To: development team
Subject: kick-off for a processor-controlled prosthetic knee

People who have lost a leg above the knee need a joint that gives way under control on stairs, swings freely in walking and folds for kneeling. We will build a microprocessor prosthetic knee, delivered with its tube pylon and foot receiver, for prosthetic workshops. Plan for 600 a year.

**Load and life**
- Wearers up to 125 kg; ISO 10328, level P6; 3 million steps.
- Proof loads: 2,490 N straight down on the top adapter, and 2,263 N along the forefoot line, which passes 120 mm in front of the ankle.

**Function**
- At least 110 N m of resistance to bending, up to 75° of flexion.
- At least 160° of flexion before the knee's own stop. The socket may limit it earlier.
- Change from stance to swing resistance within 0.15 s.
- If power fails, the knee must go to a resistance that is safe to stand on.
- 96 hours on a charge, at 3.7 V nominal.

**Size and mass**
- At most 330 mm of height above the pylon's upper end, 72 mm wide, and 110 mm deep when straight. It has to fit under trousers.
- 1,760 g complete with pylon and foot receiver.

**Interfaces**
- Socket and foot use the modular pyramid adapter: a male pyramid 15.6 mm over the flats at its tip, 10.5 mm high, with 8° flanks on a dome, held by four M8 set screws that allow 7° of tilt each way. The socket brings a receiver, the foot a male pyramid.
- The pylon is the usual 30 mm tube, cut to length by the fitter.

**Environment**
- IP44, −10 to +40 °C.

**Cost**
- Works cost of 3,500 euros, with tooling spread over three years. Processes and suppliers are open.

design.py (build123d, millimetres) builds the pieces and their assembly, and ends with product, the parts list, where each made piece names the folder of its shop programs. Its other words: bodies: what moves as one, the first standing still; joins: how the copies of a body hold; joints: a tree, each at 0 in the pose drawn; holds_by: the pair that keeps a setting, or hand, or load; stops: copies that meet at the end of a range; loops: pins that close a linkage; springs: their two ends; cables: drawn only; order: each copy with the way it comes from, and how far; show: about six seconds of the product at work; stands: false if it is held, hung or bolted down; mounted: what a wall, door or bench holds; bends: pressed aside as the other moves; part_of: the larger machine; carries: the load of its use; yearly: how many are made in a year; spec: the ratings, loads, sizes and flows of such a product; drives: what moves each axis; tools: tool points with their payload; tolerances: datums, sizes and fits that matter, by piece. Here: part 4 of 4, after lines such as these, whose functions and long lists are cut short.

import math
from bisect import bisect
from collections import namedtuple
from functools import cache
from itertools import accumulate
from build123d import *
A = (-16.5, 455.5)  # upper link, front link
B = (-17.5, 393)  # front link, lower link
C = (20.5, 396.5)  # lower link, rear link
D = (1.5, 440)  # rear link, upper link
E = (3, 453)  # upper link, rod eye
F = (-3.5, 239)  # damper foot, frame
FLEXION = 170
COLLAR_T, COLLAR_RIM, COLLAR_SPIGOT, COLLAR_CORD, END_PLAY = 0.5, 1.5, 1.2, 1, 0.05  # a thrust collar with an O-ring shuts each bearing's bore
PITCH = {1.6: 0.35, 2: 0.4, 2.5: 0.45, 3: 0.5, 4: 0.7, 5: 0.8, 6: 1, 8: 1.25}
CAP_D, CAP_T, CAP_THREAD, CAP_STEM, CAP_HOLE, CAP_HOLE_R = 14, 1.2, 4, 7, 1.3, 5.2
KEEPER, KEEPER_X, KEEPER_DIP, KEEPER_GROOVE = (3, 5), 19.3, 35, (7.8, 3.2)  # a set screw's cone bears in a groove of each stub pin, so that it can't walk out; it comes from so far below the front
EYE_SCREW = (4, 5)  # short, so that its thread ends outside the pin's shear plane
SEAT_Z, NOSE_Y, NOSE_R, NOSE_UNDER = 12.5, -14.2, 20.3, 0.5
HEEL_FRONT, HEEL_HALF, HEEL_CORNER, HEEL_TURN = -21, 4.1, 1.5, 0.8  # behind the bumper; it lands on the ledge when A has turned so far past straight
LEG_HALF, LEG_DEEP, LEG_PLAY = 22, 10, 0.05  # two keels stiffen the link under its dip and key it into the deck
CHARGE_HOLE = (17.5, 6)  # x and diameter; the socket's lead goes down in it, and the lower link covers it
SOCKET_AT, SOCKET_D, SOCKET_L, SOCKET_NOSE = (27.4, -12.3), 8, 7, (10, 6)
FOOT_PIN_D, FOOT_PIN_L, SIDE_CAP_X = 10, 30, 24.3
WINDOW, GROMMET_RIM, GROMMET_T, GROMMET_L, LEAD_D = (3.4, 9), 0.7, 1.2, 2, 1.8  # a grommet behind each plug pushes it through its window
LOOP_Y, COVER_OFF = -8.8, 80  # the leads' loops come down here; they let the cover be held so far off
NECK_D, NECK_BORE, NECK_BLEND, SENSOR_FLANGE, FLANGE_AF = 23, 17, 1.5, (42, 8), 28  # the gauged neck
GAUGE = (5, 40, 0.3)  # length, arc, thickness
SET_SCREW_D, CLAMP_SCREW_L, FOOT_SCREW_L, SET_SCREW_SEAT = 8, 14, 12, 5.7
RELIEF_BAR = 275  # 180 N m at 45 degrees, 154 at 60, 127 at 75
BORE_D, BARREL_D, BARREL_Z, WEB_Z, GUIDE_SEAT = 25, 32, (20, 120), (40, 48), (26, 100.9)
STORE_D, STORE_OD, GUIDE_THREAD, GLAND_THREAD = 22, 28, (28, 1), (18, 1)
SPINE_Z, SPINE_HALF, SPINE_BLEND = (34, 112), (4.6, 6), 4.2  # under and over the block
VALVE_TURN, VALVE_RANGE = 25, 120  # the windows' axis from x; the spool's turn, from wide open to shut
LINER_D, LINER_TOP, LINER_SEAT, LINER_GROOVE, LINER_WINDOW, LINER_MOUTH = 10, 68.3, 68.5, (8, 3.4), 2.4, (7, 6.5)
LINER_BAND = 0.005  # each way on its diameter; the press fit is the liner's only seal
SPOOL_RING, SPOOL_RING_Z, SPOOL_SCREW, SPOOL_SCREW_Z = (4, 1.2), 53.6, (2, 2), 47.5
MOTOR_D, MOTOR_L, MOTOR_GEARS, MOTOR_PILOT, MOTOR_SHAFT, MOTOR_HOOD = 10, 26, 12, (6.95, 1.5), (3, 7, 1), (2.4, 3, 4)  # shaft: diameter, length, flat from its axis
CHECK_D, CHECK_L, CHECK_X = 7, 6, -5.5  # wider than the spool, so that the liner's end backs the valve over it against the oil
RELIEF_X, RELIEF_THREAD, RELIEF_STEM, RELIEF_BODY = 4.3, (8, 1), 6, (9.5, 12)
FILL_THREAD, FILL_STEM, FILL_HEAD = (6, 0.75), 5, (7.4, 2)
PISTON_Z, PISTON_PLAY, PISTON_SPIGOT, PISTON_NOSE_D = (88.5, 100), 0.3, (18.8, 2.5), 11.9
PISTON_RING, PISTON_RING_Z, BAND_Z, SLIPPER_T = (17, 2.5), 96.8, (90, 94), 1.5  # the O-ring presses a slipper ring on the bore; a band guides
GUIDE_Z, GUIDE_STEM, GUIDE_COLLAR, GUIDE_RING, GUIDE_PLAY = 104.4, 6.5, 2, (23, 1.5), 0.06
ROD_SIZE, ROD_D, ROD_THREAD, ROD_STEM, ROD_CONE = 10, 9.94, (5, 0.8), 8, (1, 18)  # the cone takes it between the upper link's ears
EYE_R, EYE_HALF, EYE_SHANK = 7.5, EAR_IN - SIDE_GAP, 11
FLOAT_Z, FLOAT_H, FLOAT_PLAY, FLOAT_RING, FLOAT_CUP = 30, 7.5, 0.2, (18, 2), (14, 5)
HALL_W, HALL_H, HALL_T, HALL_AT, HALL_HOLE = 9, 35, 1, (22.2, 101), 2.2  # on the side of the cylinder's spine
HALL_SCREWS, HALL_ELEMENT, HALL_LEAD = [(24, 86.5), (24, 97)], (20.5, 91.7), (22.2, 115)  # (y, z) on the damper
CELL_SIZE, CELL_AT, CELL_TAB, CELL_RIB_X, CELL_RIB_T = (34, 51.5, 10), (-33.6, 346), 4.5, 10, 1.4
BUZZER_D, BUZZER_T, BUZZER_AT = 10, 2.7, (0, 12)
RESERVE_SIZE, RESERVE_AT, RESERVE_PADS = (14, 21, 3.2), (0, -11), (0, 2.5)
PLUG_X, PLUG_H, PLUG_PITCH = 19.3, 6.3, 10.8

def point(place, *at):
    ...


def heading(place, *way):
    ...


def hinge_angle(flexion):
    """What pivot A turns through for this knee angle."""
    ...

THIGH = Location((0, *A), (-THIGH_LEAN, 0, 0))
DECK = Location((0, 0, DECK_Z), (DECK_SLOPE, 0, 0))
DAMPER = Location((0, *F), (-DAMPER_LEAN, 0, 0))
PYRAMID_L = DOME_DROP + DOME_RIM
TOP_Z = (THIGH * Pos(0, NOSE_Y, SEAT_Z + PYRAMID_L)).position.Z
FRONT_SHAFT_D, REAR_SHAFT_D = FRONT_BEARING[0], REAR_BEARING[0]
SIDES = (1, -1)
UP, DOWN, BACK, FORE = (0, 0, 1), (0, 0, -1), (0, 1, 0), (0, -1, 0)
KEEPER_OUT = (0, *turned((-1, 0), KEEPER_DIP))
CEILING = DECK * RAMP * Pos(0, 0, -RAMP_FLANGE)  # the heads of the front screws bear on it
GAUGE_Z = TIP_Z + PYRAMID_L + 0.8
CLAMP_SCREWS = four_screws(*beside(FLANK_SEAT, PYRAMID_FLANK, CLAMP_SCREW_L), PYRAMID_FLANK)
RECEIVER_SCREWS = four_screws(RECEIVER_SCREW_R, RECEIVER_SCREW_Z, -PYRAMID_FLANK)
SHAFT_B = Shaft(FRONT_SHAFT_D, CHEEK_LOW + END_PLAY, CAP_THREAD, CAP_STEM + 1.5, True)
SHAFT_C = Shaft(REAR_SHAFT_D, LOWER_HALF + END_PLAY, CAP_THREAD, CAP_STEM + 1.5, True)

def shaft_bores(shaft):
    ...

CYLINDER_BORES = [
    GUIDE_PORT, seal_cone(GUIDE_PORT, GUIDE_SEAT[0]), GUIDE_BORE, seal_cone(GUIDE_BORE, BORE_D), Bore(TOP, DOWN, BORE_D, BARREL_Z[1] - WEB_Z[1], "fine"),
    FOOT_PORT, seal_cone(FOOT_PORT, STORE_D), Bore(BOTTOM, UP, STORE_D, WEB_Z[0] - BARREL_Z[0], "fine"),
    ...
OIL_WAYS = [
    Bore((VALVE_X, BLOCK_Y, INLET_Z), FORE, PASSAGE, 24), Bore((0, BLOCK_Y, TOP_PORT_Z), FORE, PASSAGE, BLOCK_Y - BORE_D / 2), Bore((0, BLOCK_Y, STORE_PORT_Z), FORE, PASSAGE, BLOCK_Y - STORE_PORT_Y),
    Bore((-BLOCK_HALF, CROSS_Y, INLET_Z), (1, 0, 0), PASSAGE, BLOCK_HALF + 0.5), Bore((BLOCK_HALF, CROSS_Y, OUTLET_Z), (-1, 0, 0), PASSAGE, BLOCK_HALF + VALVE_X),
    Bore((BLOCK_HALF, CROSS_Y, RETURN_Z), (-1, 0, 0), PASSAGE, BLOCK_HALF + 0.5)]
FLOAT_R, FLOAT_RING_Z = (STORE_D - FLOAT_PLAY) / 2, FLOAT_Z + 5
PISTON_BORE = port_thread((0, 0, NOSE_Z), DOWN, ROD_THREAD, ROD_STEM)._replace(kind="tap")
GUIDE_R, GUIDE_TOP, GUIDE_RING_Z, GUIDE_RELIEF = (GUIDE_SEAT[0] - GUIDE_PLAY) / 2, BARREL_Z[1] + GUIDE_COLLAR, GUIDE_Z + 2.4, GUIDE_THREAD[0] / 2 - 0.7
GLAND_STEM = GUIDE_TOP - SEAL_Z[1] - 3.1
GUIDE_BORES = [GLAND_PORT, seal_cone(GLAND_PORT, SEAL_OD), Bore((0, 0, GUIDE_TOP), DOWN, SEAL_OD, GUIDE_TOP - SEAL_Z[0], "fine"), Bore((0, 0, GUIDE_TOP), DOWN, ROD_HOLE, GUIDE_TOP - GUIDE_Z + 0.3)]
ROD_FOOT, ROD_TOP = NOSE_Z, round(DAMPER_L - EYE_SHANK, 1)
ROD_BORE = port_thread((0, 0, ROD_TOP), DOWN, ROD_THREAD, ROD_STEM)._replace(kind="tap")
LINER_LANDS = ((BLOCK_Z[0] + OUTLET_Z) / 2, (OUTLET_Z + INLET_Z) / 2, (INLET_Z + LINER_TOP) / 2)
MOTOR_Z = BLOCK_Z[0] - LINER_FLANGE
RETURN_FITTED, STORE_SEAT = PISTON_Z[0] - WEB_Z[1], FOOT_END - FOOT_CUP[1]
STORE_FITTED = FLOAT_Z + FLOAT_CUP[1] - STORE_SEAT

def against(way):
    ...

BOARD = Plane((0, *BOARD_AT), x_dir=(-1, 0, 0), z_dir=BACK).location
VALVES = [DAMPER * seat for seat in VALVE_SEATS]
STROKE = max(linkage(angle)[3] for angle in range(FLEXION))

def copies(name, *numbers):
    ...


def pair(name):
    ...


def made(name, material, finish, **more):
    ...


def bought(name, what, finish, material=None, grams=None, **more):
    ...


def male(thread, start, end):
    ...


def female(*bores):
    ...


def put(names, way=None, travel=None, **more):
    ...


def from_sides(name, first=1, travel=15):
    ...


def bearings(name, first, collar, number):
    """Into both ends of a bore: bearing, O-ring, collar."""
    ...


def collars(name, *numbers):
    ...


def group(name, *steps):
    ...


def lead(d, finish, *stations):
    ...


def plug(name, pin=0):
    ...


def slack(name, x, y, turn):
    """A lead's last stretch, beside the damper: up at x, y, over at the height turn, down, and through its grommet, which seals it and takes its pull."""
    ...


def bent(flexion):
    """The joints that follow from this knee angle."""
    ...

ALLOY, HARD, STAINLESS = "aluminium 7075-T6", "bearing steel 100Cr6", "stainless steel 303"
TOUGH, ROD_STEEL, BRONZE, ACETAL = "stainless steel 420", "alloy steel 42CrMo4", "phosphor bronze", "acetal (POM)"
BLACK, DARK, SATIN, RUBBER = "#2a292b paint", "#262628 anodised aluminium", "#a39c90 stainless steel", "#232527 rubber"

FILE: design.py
X, AXIAL, THIGH_UP = (1, 0, 0), heading(DAMPER, *UP), heading(THIGH, *UP)
STORE_RATIO = (ROD_D / STORE_D) ** 2
STORE_TRAVEL = round(STROKE * STORE_RATIO + 1.8, 1)  # the rod's volume, and what the oil grows up to 60 C
FULL = round(hinge_angle(FLEXION), 2)
MOTOR = "planetary geared stepper motor 10 mm, 30 ohm coils, 4.2 V 0.14 A, 64:1, with flange, flatted shaft and an absolute angle sensor (12 bit, PWM) on its output"
NEEDLES = {"Pivot bearing": ("HK1012 (10 x 14 x 12), caged", 2.64, 2.16), "Rear bearing": ("HN0808 (8 x 12 x 8), full complement", 1.49, 1.53), "Stub bearing": ("8 x 12 x 8, full complement, closed end", 1.8, 1.53)}
RACES = {"cup": "case-hardened sheet steel", "needles": HARD}

product = {
    "name": "Microprocessor four-bar prosthetic knee on a tube pylon",
    "yearly": 600,
    "pieces": {
        **made("Foot receiver", TOUGH, SATIN), **made("Tube clamp", TOUGH, SATIN), **made("Pylon", ALLOY, "#c3c6c6 anodised aluminium"),
        **made("Top pyramid", TOUGH, "stainless steel"), **made("Lower pyramid", TOUGH, "stainless steel"),
        **made("Frame", ALLOY, BLACK),
        **made("Front cover", "PC-ABS", "#302e2f plastic"), **made("Shin insert", "rubber EPDM", RUBBER), **made("Screw flap", "rubber EPDM", RUBBER),
        **made("Bay lid", "rubber EPDM", RUBBER), **made("Side cap", "rubber EPDM", RUBBER), **made("Port cap", "rubber EPDM", RUBBER), **made("Knee pad", "rubber EPDM", RUBBER), **made("Extension bumper", "rubber NBR", "#1b1c1e glossy rubber"),
        **made("Lead grommet", "rubber EPDM", RUBBER), **made("Stub cap", "rubber EPDM", RUBBER),
        **made("Serial plate", "stainless steel 304", "stainless steel"), **made("Type plate", "stainless steel 304", "stainless steel"),
        **made("Lower link", ALLOY, BLACK), **made("Front link", ALLOY, BLACK), **made("Rear link", ALLOY, BLACK), **made("Upper link", ALLOY, BLACK),
        **made("Shaft A", HARD, "steel"), **made("Shaft B", HARD, "steel", threads=female(*shaft_bores(SHAFT_B))), **made("Shaft C", HARD, "steel", threads=female(*shaft_bores(SHAFT_C))),
        **made("Eye pin", TOUGH, "stainless steel"), **made("Stub pin", HARD, "blackened steel"),
        **made("Lock plate", "stainless steel 304", "stainless steel"), **made("Front lock plate", "stainless steel 304", "stainless steel"), **made("Dark cap", ALLOY, DARK),
        **made("Front collar", ACETAL, "black plastic"), **made("Rear collar", ACETAL, "black plastic"), **made("Grease sleeve", ACETAL, "black plastic"),
        **made("Bright cap", STAINLESS, "stainless steel", threads=[male((CAP_THREAD, PITCH[CAP_THREAD]), 2, CAP_STEM)]),
        **made("Cylinder", ALLOY, "#55575a anodised aluminium", threads=female(*CYLINDER_BORES)),
        **made("Damper foot", ALLOY, "#55575a anodised aluminium"),
        **made("Rod guide", ALLOY, "#55575a anodised aluminium", threads=[male(GUIDE_THREAD, BARREL_Z[1] - GUIDE_STEM, BARREL_Z[1] - 2), *female(*GUIDE_BORES)]),
        **made("Seal gland", ALLOY, DARK, threads=[male(GLAND_THREAD, GUIDE_TOP - GLAND_STEM, GUIDE_TOP - 2)]),
        **made("Piston", ALLOY, "aluminium", threads=female(PISTON_BORE)), **made("Store piston", ACETAL, "white plastic"),
        **made("Piston rod", ROD_STEEL, "chrome", threads=[male(ROD_THREAD, ROD_FOOT - ROD_STEM, ROD_FOOT - 2), *female(ROD_BORE)]),
        **made("Rod eye", TOUGH, "blackened steel", threads=[male(ROD_THREAD, -EYE_SHANK - ROD_STEM, -EYE_SHANK - 2)]),
        **made("Valve liner", BRONZE, "bronze"), **made("Throttle spool", TOUGH, "stainless steel"), **made("Return spring", "spring steel", "steel"), **made("Store spring", "spring steel", "steel"),
        **made("Main board", "FR4", "green plastic"), **made("Hall board", "FR4", "green plastic"),
        **{f"{name} {part}": {"bought": f"needle roller bearing {size}, greased", "material": RACES[part], "finish": "bright steel", "grams": grams} for name, (size, *masses) in NEEDLES.items() for part, grams in zip(RACES, masses)},
        **bought("Foot bush", "wrapped composite bush 10 x 12 x 12, bronze-backed", "bronze", "bronze", 3.4), **bought("Rod bush", "wrapped composite bush 10 x 12 x 8, bronze-backed", "bronze", "bronze", 2.3),
        **bought("Eye bush", "wrapped bush 8 x 10 x 10, woven PTFE on stainless steel, 200 MPa sliding", "stainless steel", "stainless steel", 2.1),
        **bought("Foot pin", f"hardened dowel pin 10 m6 x {FOOT_PIN_L}, stainless C1, ISO 8734", "stainless steel", TOUGH, 18.2),
        **bought("Foot dowel", "ISO2338 2.5x6", "stainless steel"), **bought("Valve dowel", "ISO2338 2.5x8", "stainless steel"),
        **bought("Rod seal", "hydraulic rod seal 10 x 16 x 4, polyurethane u-cup, 400 bar", "blue", "polyurethane 93 shore a", 0.5),
        **bought("Rod wiper", "press-in rod wiper 10 x 14 x 3, polyurethane", "black rubber", "polyurethane 93 shore a", 0.3),
        **bought("Piston seal", "step-cut slipper ring of a piston seal 25 x 3.2, glass-filled polyamide, 400 bar", "black plastic", "PA6-GF30", 0.5, flexible=True),
        **bought("Back-up ring", "split back-up ring 26 x 23.45 x 1 for a 1.5 O-ring, PTFE", "white plastic", "PTFE", 0.2, flexible=True),
        **bought("Guide band", "split guide band 25 x 22 x 4, bronze-filled PTFE", "#5a4630 plastic", "PTFE", 1.3, flexible=True),
        **{name: {"bought": f"ORING {size[0]}x{size[1]}", "material": "rubber NBR"} for name, size in (
            ("Piston ring", PISTON_RING), ("Guide ring", GUIDE_RING), ("Store ring", FLOAT_RING), ("Spool ring", SPOOL_RING), ("Front collar ring", (FRONT_SHAFT_D, COLLAR_CORD)), ("Rear collar ring", (REAR_SHAFT_D, COLLAR_CORD)))},
        **bought("Check valve", f"press-in cartridge check valve {CHECK_D} x {CHECK_L}, seat 3.3, 350 bar", "stainless steel", "stainless steel", 1.1),
        **bought("Relief valve", f"screw-in cartridge relief valve M8 x 1, set to {RELIEF_BAR} bar", "stainless steel", "stainless steel", 6, threads=[male(RELIEF_THREAD, -RELIEF_STEM, 0)]),
        **bought("Fill valve", "self-closing fill and bleed valve M6 x 0.75 with its seal, 350 bar", "stainless steel", "stainless steel", 1.5, threads=[male(FILL_THREAD, -FILL_STEM, 0)]),
        **bought("Ring magnet", "neodymium ring magnet 20 x 12 x 3, N42H, magnetised axially", "nickel", "neodymium", 4.5), **bought("Tilt magnet", "MAGNET 4x2", "nickel"),
        **bought("Reserve capacitor", "flat supercapacitor 470 mF 5.5 V, 21 x 14 x 3.2, 45 milliohm", "silver foil", "foil pouch", 1.3),
        **bought("Valve motor", MOTOR, "stainless steel", "steel", 12), **bought("Valve motor shaft", MOTOR, "steel", "steel", 0.4),
        **bought("Cell", "lithium polymer pouch cell 103450, 3.7 V, 1800 mAh, with protection board and thermistor", "silver foil", "foil pouch, lithium polymer", 35),
        **bought("Vibrator", "coin vibration motor 10 x 2.7, 3 V 0.08 A", "stainless steel", "steel", 1),
        **bought("Strain gauge", "foil strain gauge half bridge 5 x 5, 1000 ohm", "#c98a2b plastic", "polyimide", 0.02),
        **bought("Gauge potting", "two-part silicone potting compound", "clear", "silicone", 3.3),
        **bought("Charging socket", "sealed bond-in socket 8 mm, 2 pins, 5 V 1 A, IP67", "black plastic", "PBT", 2),
        **bought("Receiver screw", f"ISO4026 M8x{FOOT_SCREW_L}", "stainless steel"), **bought("Clamp screw", f"ISO4026 M8x{CLAMP_SCREW_L}", "stainless steel"), **bought("Pinch screw", "ISO4762 M5x16", "zinc steel"),
        **bought("Lock screw", "ISO4762 M1.6x3", "stainless steel"), **bought("Cap screw", "ISO10642 M4x8", "blackened steel"),
        **bought("Eye screw", "flanged button head screw ISO 7380-2 M4x5", "stainless steel", "stainless steel", 1.1, threads=[male((EYE_SCREW[0], PITCH[EYE_SCREW[0]]), 0, -EYE_SCREW[1])]),
        **bought("Port plug", "ball expander plug 4 x 4, 350 bar", "stainless steel", "stainless steel", 0.3), **bought("Hall screw", "ISO4762 M2x4", "stainless steel"),
        **bought("Pyramid screw", "ISO4762 M6x12", "blackened steel"), **bought("Sensor screw", "ISO4762 M5x30", "zinc steel"),  # both of class 12.9
        **bought("Front deck screw", "ISO4762 M6x16", "zinc steel"), **bought("Rear deck screw", "ISO4762 M4x16", "zinc steel"), **bought("Foot screw", "ISO4762 M4x12", "blackened steel"),  # all of class 12.9
        **bought("Valve screw", "ISO4762 M2x8", "stainless steel"), **bought("Spool screw", "ISO4026 M2x2", "blackened steel"),
        **bought("Stub screw", "cone-point set screw ISO 4027 M3x5", "blackened steel", "steel", 0.2, threads=[male((KEEPER[0], PITCH[KEEPER[0]]), 0, KEEPER[0] * 3 / 8 - KEEPER[1])]),
        **bought("Cover screw", "ISO7380 M3x8", "stainless steel"), **bought("Board screw", "TAPPING 2.2x6.5", "zinc steel"),
    },
    "bodies": {
        "shank": ["Frame-1"],
        "front link": ["Front link-1", "Knee pad-1", "Shaft A-1", "Shaft B-1", *copies("Pivot bearing needles", 1, 2, 3, 4),
                       *pair("Front lock plate"), *pair("Lock screw"), *pair("Bright cap"), *pair("Dark cap"), *pair("Cap screw")],
        "thigh": ["Upper link-1", "Top pyramid-1", *pair("Pyramid screw"), "Extension bumper-1", *pair("Pivot bearing cup"), *pair("Stub bearing cup"), *collars("Front collar", 1, 2), *collars("Rear collar", 3, 4), "Eye pin-1", *pair("Eye screw")],
        "rear link": ["Rear link-1", *pair("Rear bearing cup"), *collars("Rear collar", 1, 2), "Grease sleeve-1", *pair("Stub pin"), *pair("Stub screw"), *pair("Stub cap"), *pair("Stub bearing needles")],
        "cylinder": ["Cylinder-1", "Damper foot-1", *pair("Foot screw"), "Foot dowel-1", "Foot bush-1", "Store spring-1", "Return spring-1", "Rod guide-1", "Guide ring-1", "Back-up ring-1", "Rod seal-1", "Seal gland-1", "Rod bush-1", "Rod wiper-1", *pair("Check valve"), "Relief valve-1",
                     *copies("Port plug", *range(1, 7)), *pair("Fill valve"), *pair("Valve liner"), *pair("Valve motor"), *pair("Valve dowel"), *copies("Valve screw", 1, 2, 3, 4), "Tilt magnet-1", "Hall board-1", *pair("Hall screw")],
        "rod": ["Piston rod-1", "Piston-1", "Piston ring-1", "Piston seal-1", "Guide band-1", "Ring magnet-1", "Rod eye-1", "Eye bush-1"],
        "store piston": ["Store piston-1", "Store ring-1"],
        "flexion spool": ["Throttle spool-1", "Spool ring-1", "Spool screw-1", "Valve motor shaft-1"],
        "extension spool": ["Throttle spool-2", "Spool ring-2", "Spool screw-2", "Valve motor shaft-2"],
    },
    # Every screw and bright cap goes in with medium thread lock (but for the cover's and the board's: it cracks PC-ABS), the stub pins with retaining compound. The cell, the shin insert and the flap stick with tape that peels for service
    "joins": [
        # Threads that are tightened on their shoulders and locked with adhesive.
        *([a, b, "glue"] for a, b in (("Piston rod-1", "Piston-1"), ("Rod eye-1", "Piston rod-1"), ("Seal gland-1", "Rod guide-1"))),
        ["Ring magnet-1", "Piston-1", "glue"], ["Tilt magnet-1", "Cylinder-1", "glue"], ["Gauge potting-1", "Lower pyramid-1", "glue"], ["Bay lid-1", "Front cover-1", "press"],
        ["Pylon-1", "Foot receiver-1", "glue"], ["Tube clamp-1", "Pylon-1", "clamp"], ["Foot dowel-1", "Cylinder-1", "press"],
        ["Foot pin-1", "Frame-1", "press"], ["Foot bush-1", "Damper foot-1", "press"], ["Rod bush-1", "Seal gland-1", "press"], ["Rod wiper-1", "Seal gland-1", "press"],
        ["Charging socket-1", "Frame-1", "glue"], ["Port cap-1", "Charging socket-1", "press"], ["Serial plate-1", "Frame-1", "glue"], ["Type plate-1", "Frame-1", "glue"],
        ["Knee pad-1", "Front link-1", "glue"], ["Extension bumper-1", "Upper link-1", "press"], ["Shin insert-1", "Front cover-1", "glue"], ["Screw flap-1", "Front cover-1", "glue"],
        ["Cell-1", "Front cover-1", "glue"], ["Vibrator-1", "Main board-1", "glue"], ["Reserve capacitor-1", "Main board-1", "glue"], ["Eye bush-1", "Rod eye-1", "press"], ["Grease sleeve-1", "Rear link-1", "press"],
        *([f"{name}-{k + 1}", link, "press"] for name in ("Pivot bearing cup", "Front collar") for k, link in enumerate(["Upper link-1"] * 2 + ["Lower link-1"] * 2)),
        *([f"Rear collar-{k + 1}", link, "press"] for k, link in enumerate(["Rear link-1"] * 2 + ["Upper link-1"] * 2)),
        *([name, host, how] for kind, host, how in (("Rear bearing cup", "Rear link-1", "press"), ("Stub bearing cup", "Upper link-1", "press"), ("Stub pin", "Rear link-1", "press"), ("Valve dowel", "Cylinder-1", "press"),
                                                  ("Side cap", "Frame-1", "press"), ("Check valve", "Cylinder-1", "press"), ("Valve liner", "Cylinder-1", "press"), ("Strain gauge", "Lower pyramid-1", "glue")) for name in pair(kind)),
        *([cap, pin, "press"] for cap, pin in zip(pair("Stub cap"), pair("Stub pin"))),
        *([name, host, "press"] for kind, host in (("Port plug", "Cylinder-1"), ("Lead grommet", "Bay lid-1")) for name in copies(kind, *range(1, 7))),
    ],
    "joints": [
        {"name": "front link", "type": "hinge", "on": "shank", "moves": "front link", "at": [0, *B], "axis": X},
        # 170 degrees of knee flexion: pivot A turns through FULL, the front link swings back by the rest.
        {"name": "knee", "type": "hinge", "on": "front link", "moves": "thigh", "at": [0, *A], "axis": against(X), "range": [-HEEL_TURN, FULL], "holds_by": "load"},
        {"name": "rear link", "type": "hinge", "on": "shank", "moves": "rear link", "at": [0, *C], "axis": X},
        {"name": "damper swing", "type": "hinge", "on": "shank", "moves": "cylinder", "at": [0, *F], "axis": X},
        {"name": "stroke", "type": "slide", "on": "cylinder", "moves": "rod", "at": point(DAMPER, 0, 0, GUIDE_Z), "axis": against(AXIAL)},
        # The damper holds 22 ml of oil, which isn't drawn; it couples the store's piston to the rod
        {"name": "oil store", "type": "slide", "on": "cylinder", "moves": "store piston", "at": point(DAMPER, 0, 0, FLOAT_RING_Z), "axis": against(AXIAL), "range": [0, STORE_TRAVEL], "holds_by": "load"},
        {"name": "flexion throttle", "type": "hinge", "on": "cylinder", "moves": "flexion spool", "at": point(VALVES[0], 0, 0, SPOOL_RING_Z), "axis": against(AXIAL), "range": [0, VALVE_RANGE]},
        {"name": "extension throttle", "type": "hinge", "on": "cylinder", "moves": "extension spool", "at": point(VALVES[1], 0, 0, SPOOL_RING_Z), "axis": against(AXIAL), "range": [0, VALVE_RANGE]},
    ],
    "loops": [{"between": ["rear link", "thigh"], "at": [0, *D], "axis": X}, {"between": ["rod", "thigh"], "at": [0, *E], "axis": X}],
    "stops": [{"joint": "knee", "at": -HEEL_TURN, "between": ["Upper link-1", "Front link-1"]}, {"joint": "knee", "at": FULL, "between": ["Rod eye-1", "Front link-1"]}],
    "bends": [["Extension bumper-1", "Front link-1"]],
    "springs": [{"copy": "Return spring-1", "from": ["cylinder", point(DAMPER, 0, 0, WEB_Z[1])], "to": ["rod", point(DAMPER, 0, 0, PISTON_Z[0])]},
                {"copy": "Store spring-1", "from": ["cylinder", point(DAMPER, 0, 0, STORE_SEAT)], "to": ["store piston", point(DAMPER, 0, 0, STORE_SEAT + STORE_FITTED)]}],
    "drives": [{"joint": f"{name} throttle", "by": [f"Valve motor-{k}", f"Valve motor shaft-{k}"], "rated": 0.05, "peak": 0.07, "speed": 450} for k, name in ((1, "flexion"), (2, "extension"))],
    # Rails: VBUS 5 V 0.6 A from the charging socket to the charger; VBAT 3.7 V 1 A from the cell, through its protection and a fuse, to both motor bridges and the vibrator;
    # 3.3 V 0.15 A from the regulator to processor, radio, Hall board and gauges.
    # Flexion motor: bridge U4; extension motor: bridge U5; each steps until its angle sensor, whose pulse width a timer reads, gives the spool's setting.
    # Hall board (stroke and the damper's heat): I2C; damper's tilt: Hall element U7; toe and heel gauges: converter U6; vibrator: Q1.
    # The stroke turns back at 132 degrees; the tilt tells which side the knee is on. From 110 degrees to there the flexion throttle closes beyond its stance setting; past it both throttles open.
    # If cell, fuse or plug fails, the reserve capacitor turns the throttles to stance damping (0.05 C of its 0.38), and the geared spools stay there.
    # Each lead that passes the lid has a loop, so that it is plugged in with the cover held 80 mm off and the lid on.
    "cables": [
        *(lead(0.9, f"{colour} rubber", ("shank", (k - PLUG_X + 4, CELL_AT[0] + CELL_SIZE[2] / 2 + 1.8, CELL_AT[1] - 23.5), BACK), ("shank", (k - PLUG_X + 1.6, -21, 322), (-0.1, 0.95, -0.3)),
               ("shank", (k - PLUG_X, -14, 316.5), DOWN), ("shank", (k - PLUG_X, -14, 311.5), DOWN), plug("cell", -k)) for k, colour in ((-1, "black"), (0, "yellow"), (1, "red"))),
        lead(0.9, "blue rubber", ("shank", point(BOARD, BUZZER_AT[0] + BUZZER_D / 2, BUZZER_AT[1], -BUZZER_T / 2), against(X)), ("shank", (-12, -27.6, 310), UP), ("shank", (-12, -27.6, 316), UP),
             ("shank", (-15.5, -24.5, 319.5), (-0.6, 0.8, 0)), ("shank", (-17.2, -18.5, 314), DOWN), ("shank", (-16.6, -14.5, 303), DOWN), plug("vibrator")),
        lead(0.9, "red rubber", ("shank", point(BOARD, RESERVE_AT[0], RESERVE_AT[1] + RESERVE_SIZE[1] / 2, -RESERVE_SIZE[2] / 2), UP), ("shank", point(BOARD, *RESERVE_PADS, 0), BACK)),
        lead(LEAD_D, "black rubber", ("shank", point(DECK, CHARGE_HOLE[0], *SOCKET_AT), heading(DECK, *DOWN)), ("shank", point(DECK, CHARGE_HOLE[0], SOCKET_AT[0] - 1, -26), heading(DECK, 0, -0.3, -1)),
             ("shank", (20.5, 19, 344), (0, -0.4, -0.9)), ("shank", (20.5, 16, 333), DOWN), ("shank", (20.5, 9.5, 326.5), FORE), ("shank", (20.5, 3, 333), UP), *slack("charge", 20.5, 3, 361)),
        lead(LEAD_D, "grey rubber", ("cylinder", point(DAMPER, SPINE_HALF[1] + HALL_T, *HALL_LEAD), X), ("shank", (23.2, 16, 343), DOWN), ("shank", (23.2, 16, 325), DOWN), ("shank", (23.2, 9.5, 318.5), FORE), ("shank", (23.2, 3, 325), UP),
             *slack("hall", 23.2, 3, 354)),
        *(lead(LEAD_D, "black rubber", ("cylinder", point(valve, (MOTOR_D + MOTOR_HOOD[0]) / 2, 0, MOTOR_Z - MOTOR_L + 1 + MOTOR_HOOD[2]), AXIAL), ("shank", (s * 21, 13.5, 275), (s * 0.3, -0.4, 0.9)), ("shank", (s * 25, 9, 292), UP),
               *slack(f"{name} motor", 25.8, 9, 338)) for s, valve, name in zip(SIDES, VALVES, ("flexion", "extension"))),
        *(lead(LEAD_D, "white rubber", ("shank", (0, -s * (NECK_BORE / 2 - 1.3), GAUGE_Z + GAUGE[0] - 1), UP), ("shank", (s * 2, 4.5, 227), (0, 0.45, 0.9)), ("shank", (s * 2, 8.6, 241), UP),
               ("shank", (s * 8.5, 7, 249.5), (s * 0.95, -0.1, 0.2)), ("shank", (s * 17, 6, 250.5), (s * 0.9, 0, 0.4)), ("shank", (s * 23.8, 5, 265), (s * 0.1, 0, 1)), *slack(f"{name} gauge", 26.5, 5, 306)) for s, name in zip(SIDES, ("toe", "heel"))),
    ],
    "order": [
        group("damper",
              put("Cylinder-1"), *(put(f"Port plug-{k + 1}", heading(DAMPER, *against(way.way)), 8) for k, way in enumerate(OIL_WAYS)),
              put(["Check valve-1", "Relief valve-1"], AXIAL, 82), put("Check valve-2", against(AXIAL), 62),
              # A guide pin in the dowel's hole clocks each liner under the press. The liners are then honed in the block, and it is flushed.
              put(pair("Valve liner"), against(AXIAL), 55), put(pair("Valve dowel"), against(AXIAL), 35), put("Foot dowel-1", against(AXIAL), 8),
              put("Fill valve-1", against(AXIAL), 25), put("Fill valve-2", AXIAL, 15), put("Tilt magnet-1", heading(DAMPER, *FORE), 8),
              *(step for k, valve in enumerate(VALVES, 1) for step in (
                  group(f"valve {k}", put([f"Valve motor-{k}", f"Valve motor shaft-{k}"]), put(f"Throttle spool-{k}", AXIAL, 10), put(f"Spool screw-{k}", heading(valve, *X), 6), put(f"Spool ring-{k}", AXIAL, 18)),
                  put(f"@valve {k}", against(AXIAL), 55), put(copies("Valve screw", 2 * k - 1, 2 * k), against(AXIAL), 40))),
              group("store", put("Store piston-1"), put("Store ring-1", AXIAL, 8)), put("@store", against(AXIAL), 25), put("Store spring-1", against(AXIAL), 18),
              group("foot", put("Damper foot-1"), put("Foot bush-1", X, 20)), put("@foot", against(AXIAL), 16), put(pair("Foot screw"), against(AXIAL), 28),
              put("Return spring-1", AXIAL, 75),
              group("piston", put("Piston-1"), put("Piston ring-1", AXIAL, 10), put("Piston seal-1", AXIAL, 10), put("Guide band-1", against(AXIAL), 10), put("Ring magnet-1", AXIAL, 8), put("Piston rod-1", AXIAL, 12)),
              put("@piston", AXIAL, 40),
              group("guide", put("Rod guide-1"), put("Back-up ring-1", against(AXIAL), 8), put("Guide ring-1", against(AXIAL), 8), put("Rod seal-1", AXIAL, 15)), put("@guide", AXIAL, 102),
              group("gland", put("Seal gland-1"), put("Rod bush-1", AXIAL, 14), put("Rod wiper-1", AXIAL, 6)), put("@gland", AXIAL, 95),
              group("eye", put("Rod eye-1"), put("Eye bush-1", X, 12)), put("@eye", AXIAL, 12),
              put("Hall board-1", X, 20), put(pair("Hall screw"), X, 20)),
        group("sensor", put("Lower pyramid-1"), put(pair("Strain gauge"), UP, 22), put("Gauge potting-1", in_place="poured")),
        group("lower link", put("Lower link-1"), *bearings("Pivot bearing", 3, "Front collar", 3)),
        group("rear link", put("Rear link-1"), put("Grease sleeve-1", X, 22), *bearings("Rear bearing", 1, "Rear collar", 1)),
        group("upper link", put("Upper link-1"), *bearings("Pivot bearing", 1, "Front collar", 1), *bearings("Stub bearing", 1, "Rear collar", 3),
              put("Top pyramid-1", THIGH_UP, 15), put(pair("Pyramid screw"), against(THIGH_UP), 40), put("Extension bumper-1", against(THIGH_UP), 12)),
        group("front link", put("Front link-1"), put("Knee pad-1", FORE, 15)),
        group("knee",
              put("Frame-1"), put("@sensor", DOWN, 25), put(copies("Sensor screw", 1, 2, 3, 4), path=[[0, 0, 38], [0, -60, 0]]),
              put(["Serial plate-1", "Type plate-1"], heading(DECK, *BACK), 20), put("Charging socket-1", against(X), 50), put("Port cap-1", against(X), 45),
              put("@damper", path=[[0, 0, 15], [0, -6, 7], [0, -70, 0]], turn={"at": [0, *F], "axis": X, "angle": 15}), put("Foot pin-1", X, 55), *from_sides("Side cap"),
              put("@lower link", path=[heading(DECK, 0, 0, LEG_DEEP + 1), [0, 0, 90]]),
              put(pair("Rear deck screw"), heading(DECK, *UP), 45), put(pair("Front deck screw"), heading(CEILING, *DOWN), 110),
              put("@rear link", path=[[0, 0, 12], [0, 60, 0]]), put("Shaft C-1", X, 55), *from_sides("Lock plate"), *from_sides("Lock screw", 3), *from_sides("Bright cap", 3),
              put("@upper link", UP, 45), put("Eye pin-1", X, 45), *from_sides("Eye screw", 1, 25), *from_sides("Stub pin", 1, 25), put(pair("Stub screw"), KEEPER_OUT, 12), *from_sides("Stub cap"),
              put("@front link", FORE, 60), put(["Shaft A-1", "Shaft B-1"], X, 65), *from_sides("Dark cap"), *from_sides("Cap screw"), *from_sides("Front lock plate"), *from_sides("Lock screw"), *from_sides("Bright cap"),
              group("cover", put("Front cover-1"), put("Cell-1", BACK, 20), group("board", put("Main board-1"), put(["Vibrator-1", "Reserve capacitor-1"], FORE, 10)), put("@board", BACK, 15),
                    put(copies("Board screw", 1, 2, 3, 4), BACK, 12), put("Bay lid-1", BACK, 10)),
              # With the shut cover held off before the frame, each lead's grommet pushes its plug through the lid into the socket behind.
              group("wired cover", put("@cover"), put(copies("Lead grommet", *range(1, 7)), BACK, 12)),
              put("@wired cover", FORE, COVER_OFF), put(copies("Cover screw", 1, 2, 3), FORE, 20), put(["Shin insert-1", "Screw flap-1"], FORE, 15)),
        put("Foot receiver-1"), *(put(f"Receiver screw-{k + 1}", against(way), 15) for k, (_, way) in enumerate(RECEIVER_SCREWS)),
        put("Pylon-1", UP, 35), put("Tube clamp-1", UP, 35), *from_sides("Pinch screw", 1, 25),
        put("@knee", UP, 20), *(put(f"Clamp screw-{k + 1}", against(way), 15) for k, (_, way) in enumerate(CLAMP_SCREWS)),
    ],
    "show": [
        {"move": {"flexion throttle": 78, **bent(15)}, "seconds": 0.6},
        {"move": {"flexion throttle": 40, **bent(65)}, "seconds": 0.7},
        {"move": {"extension throttle": 42, **bent(0)}, "seconds": 0.8},
        {"move": {"flexion throttle": 77, "extension throttle": 0, **bent(90)}, "seconds": 1.3},
        {"move": {"flexion throttle": 90, **bent(132)}, "seconds": 0.7},
        {"move": {"flexion throttle": 0, **bent(FLEXION)}, "seconds": 0.7},
        {"move": bent(0), "seconds": 1.6},
    ],
    "tools": [{"on": "Top pyramid-1", "at": point(THIGH, 0, NOSE_Y, SEAT_Z + PYRAMID_L), "payload_kg": 125}],
    "carries": [{"on": ["Top pyramid-1"], "newtons": 1230}],
    "tolerances": {"Valve liner": {"features": [{"at": [LINER_D / 2, 0, z], "size": [-LINER_BAND, LINER_BAND], "ra": 0.8} for z in LINER_LANDS]}},
    "stands": False, "mounted": ["Foot receiver-1"], "part_of": "leg prosthesis",
    "spec": {"grams": 1760, "volts": 3.7, "ip": 44, "run_hours": 96,
             "loads": [{"on": "Top pyramid-1", "newtons": 2490, "way": DOWN},  # proof load of ISO 10328 P6
                       {"on": "Top pyramid-1", "newtons": 2263, "way": [0, -0.11, -0.99], "at": [0, -69, TOP_Z]},  # the same on the forefoot, 120 mm before the ankle
                       {"in": "Cylinder-1", "bar": RELIEF_BAR}]},  # the most that the relief valve allows
}
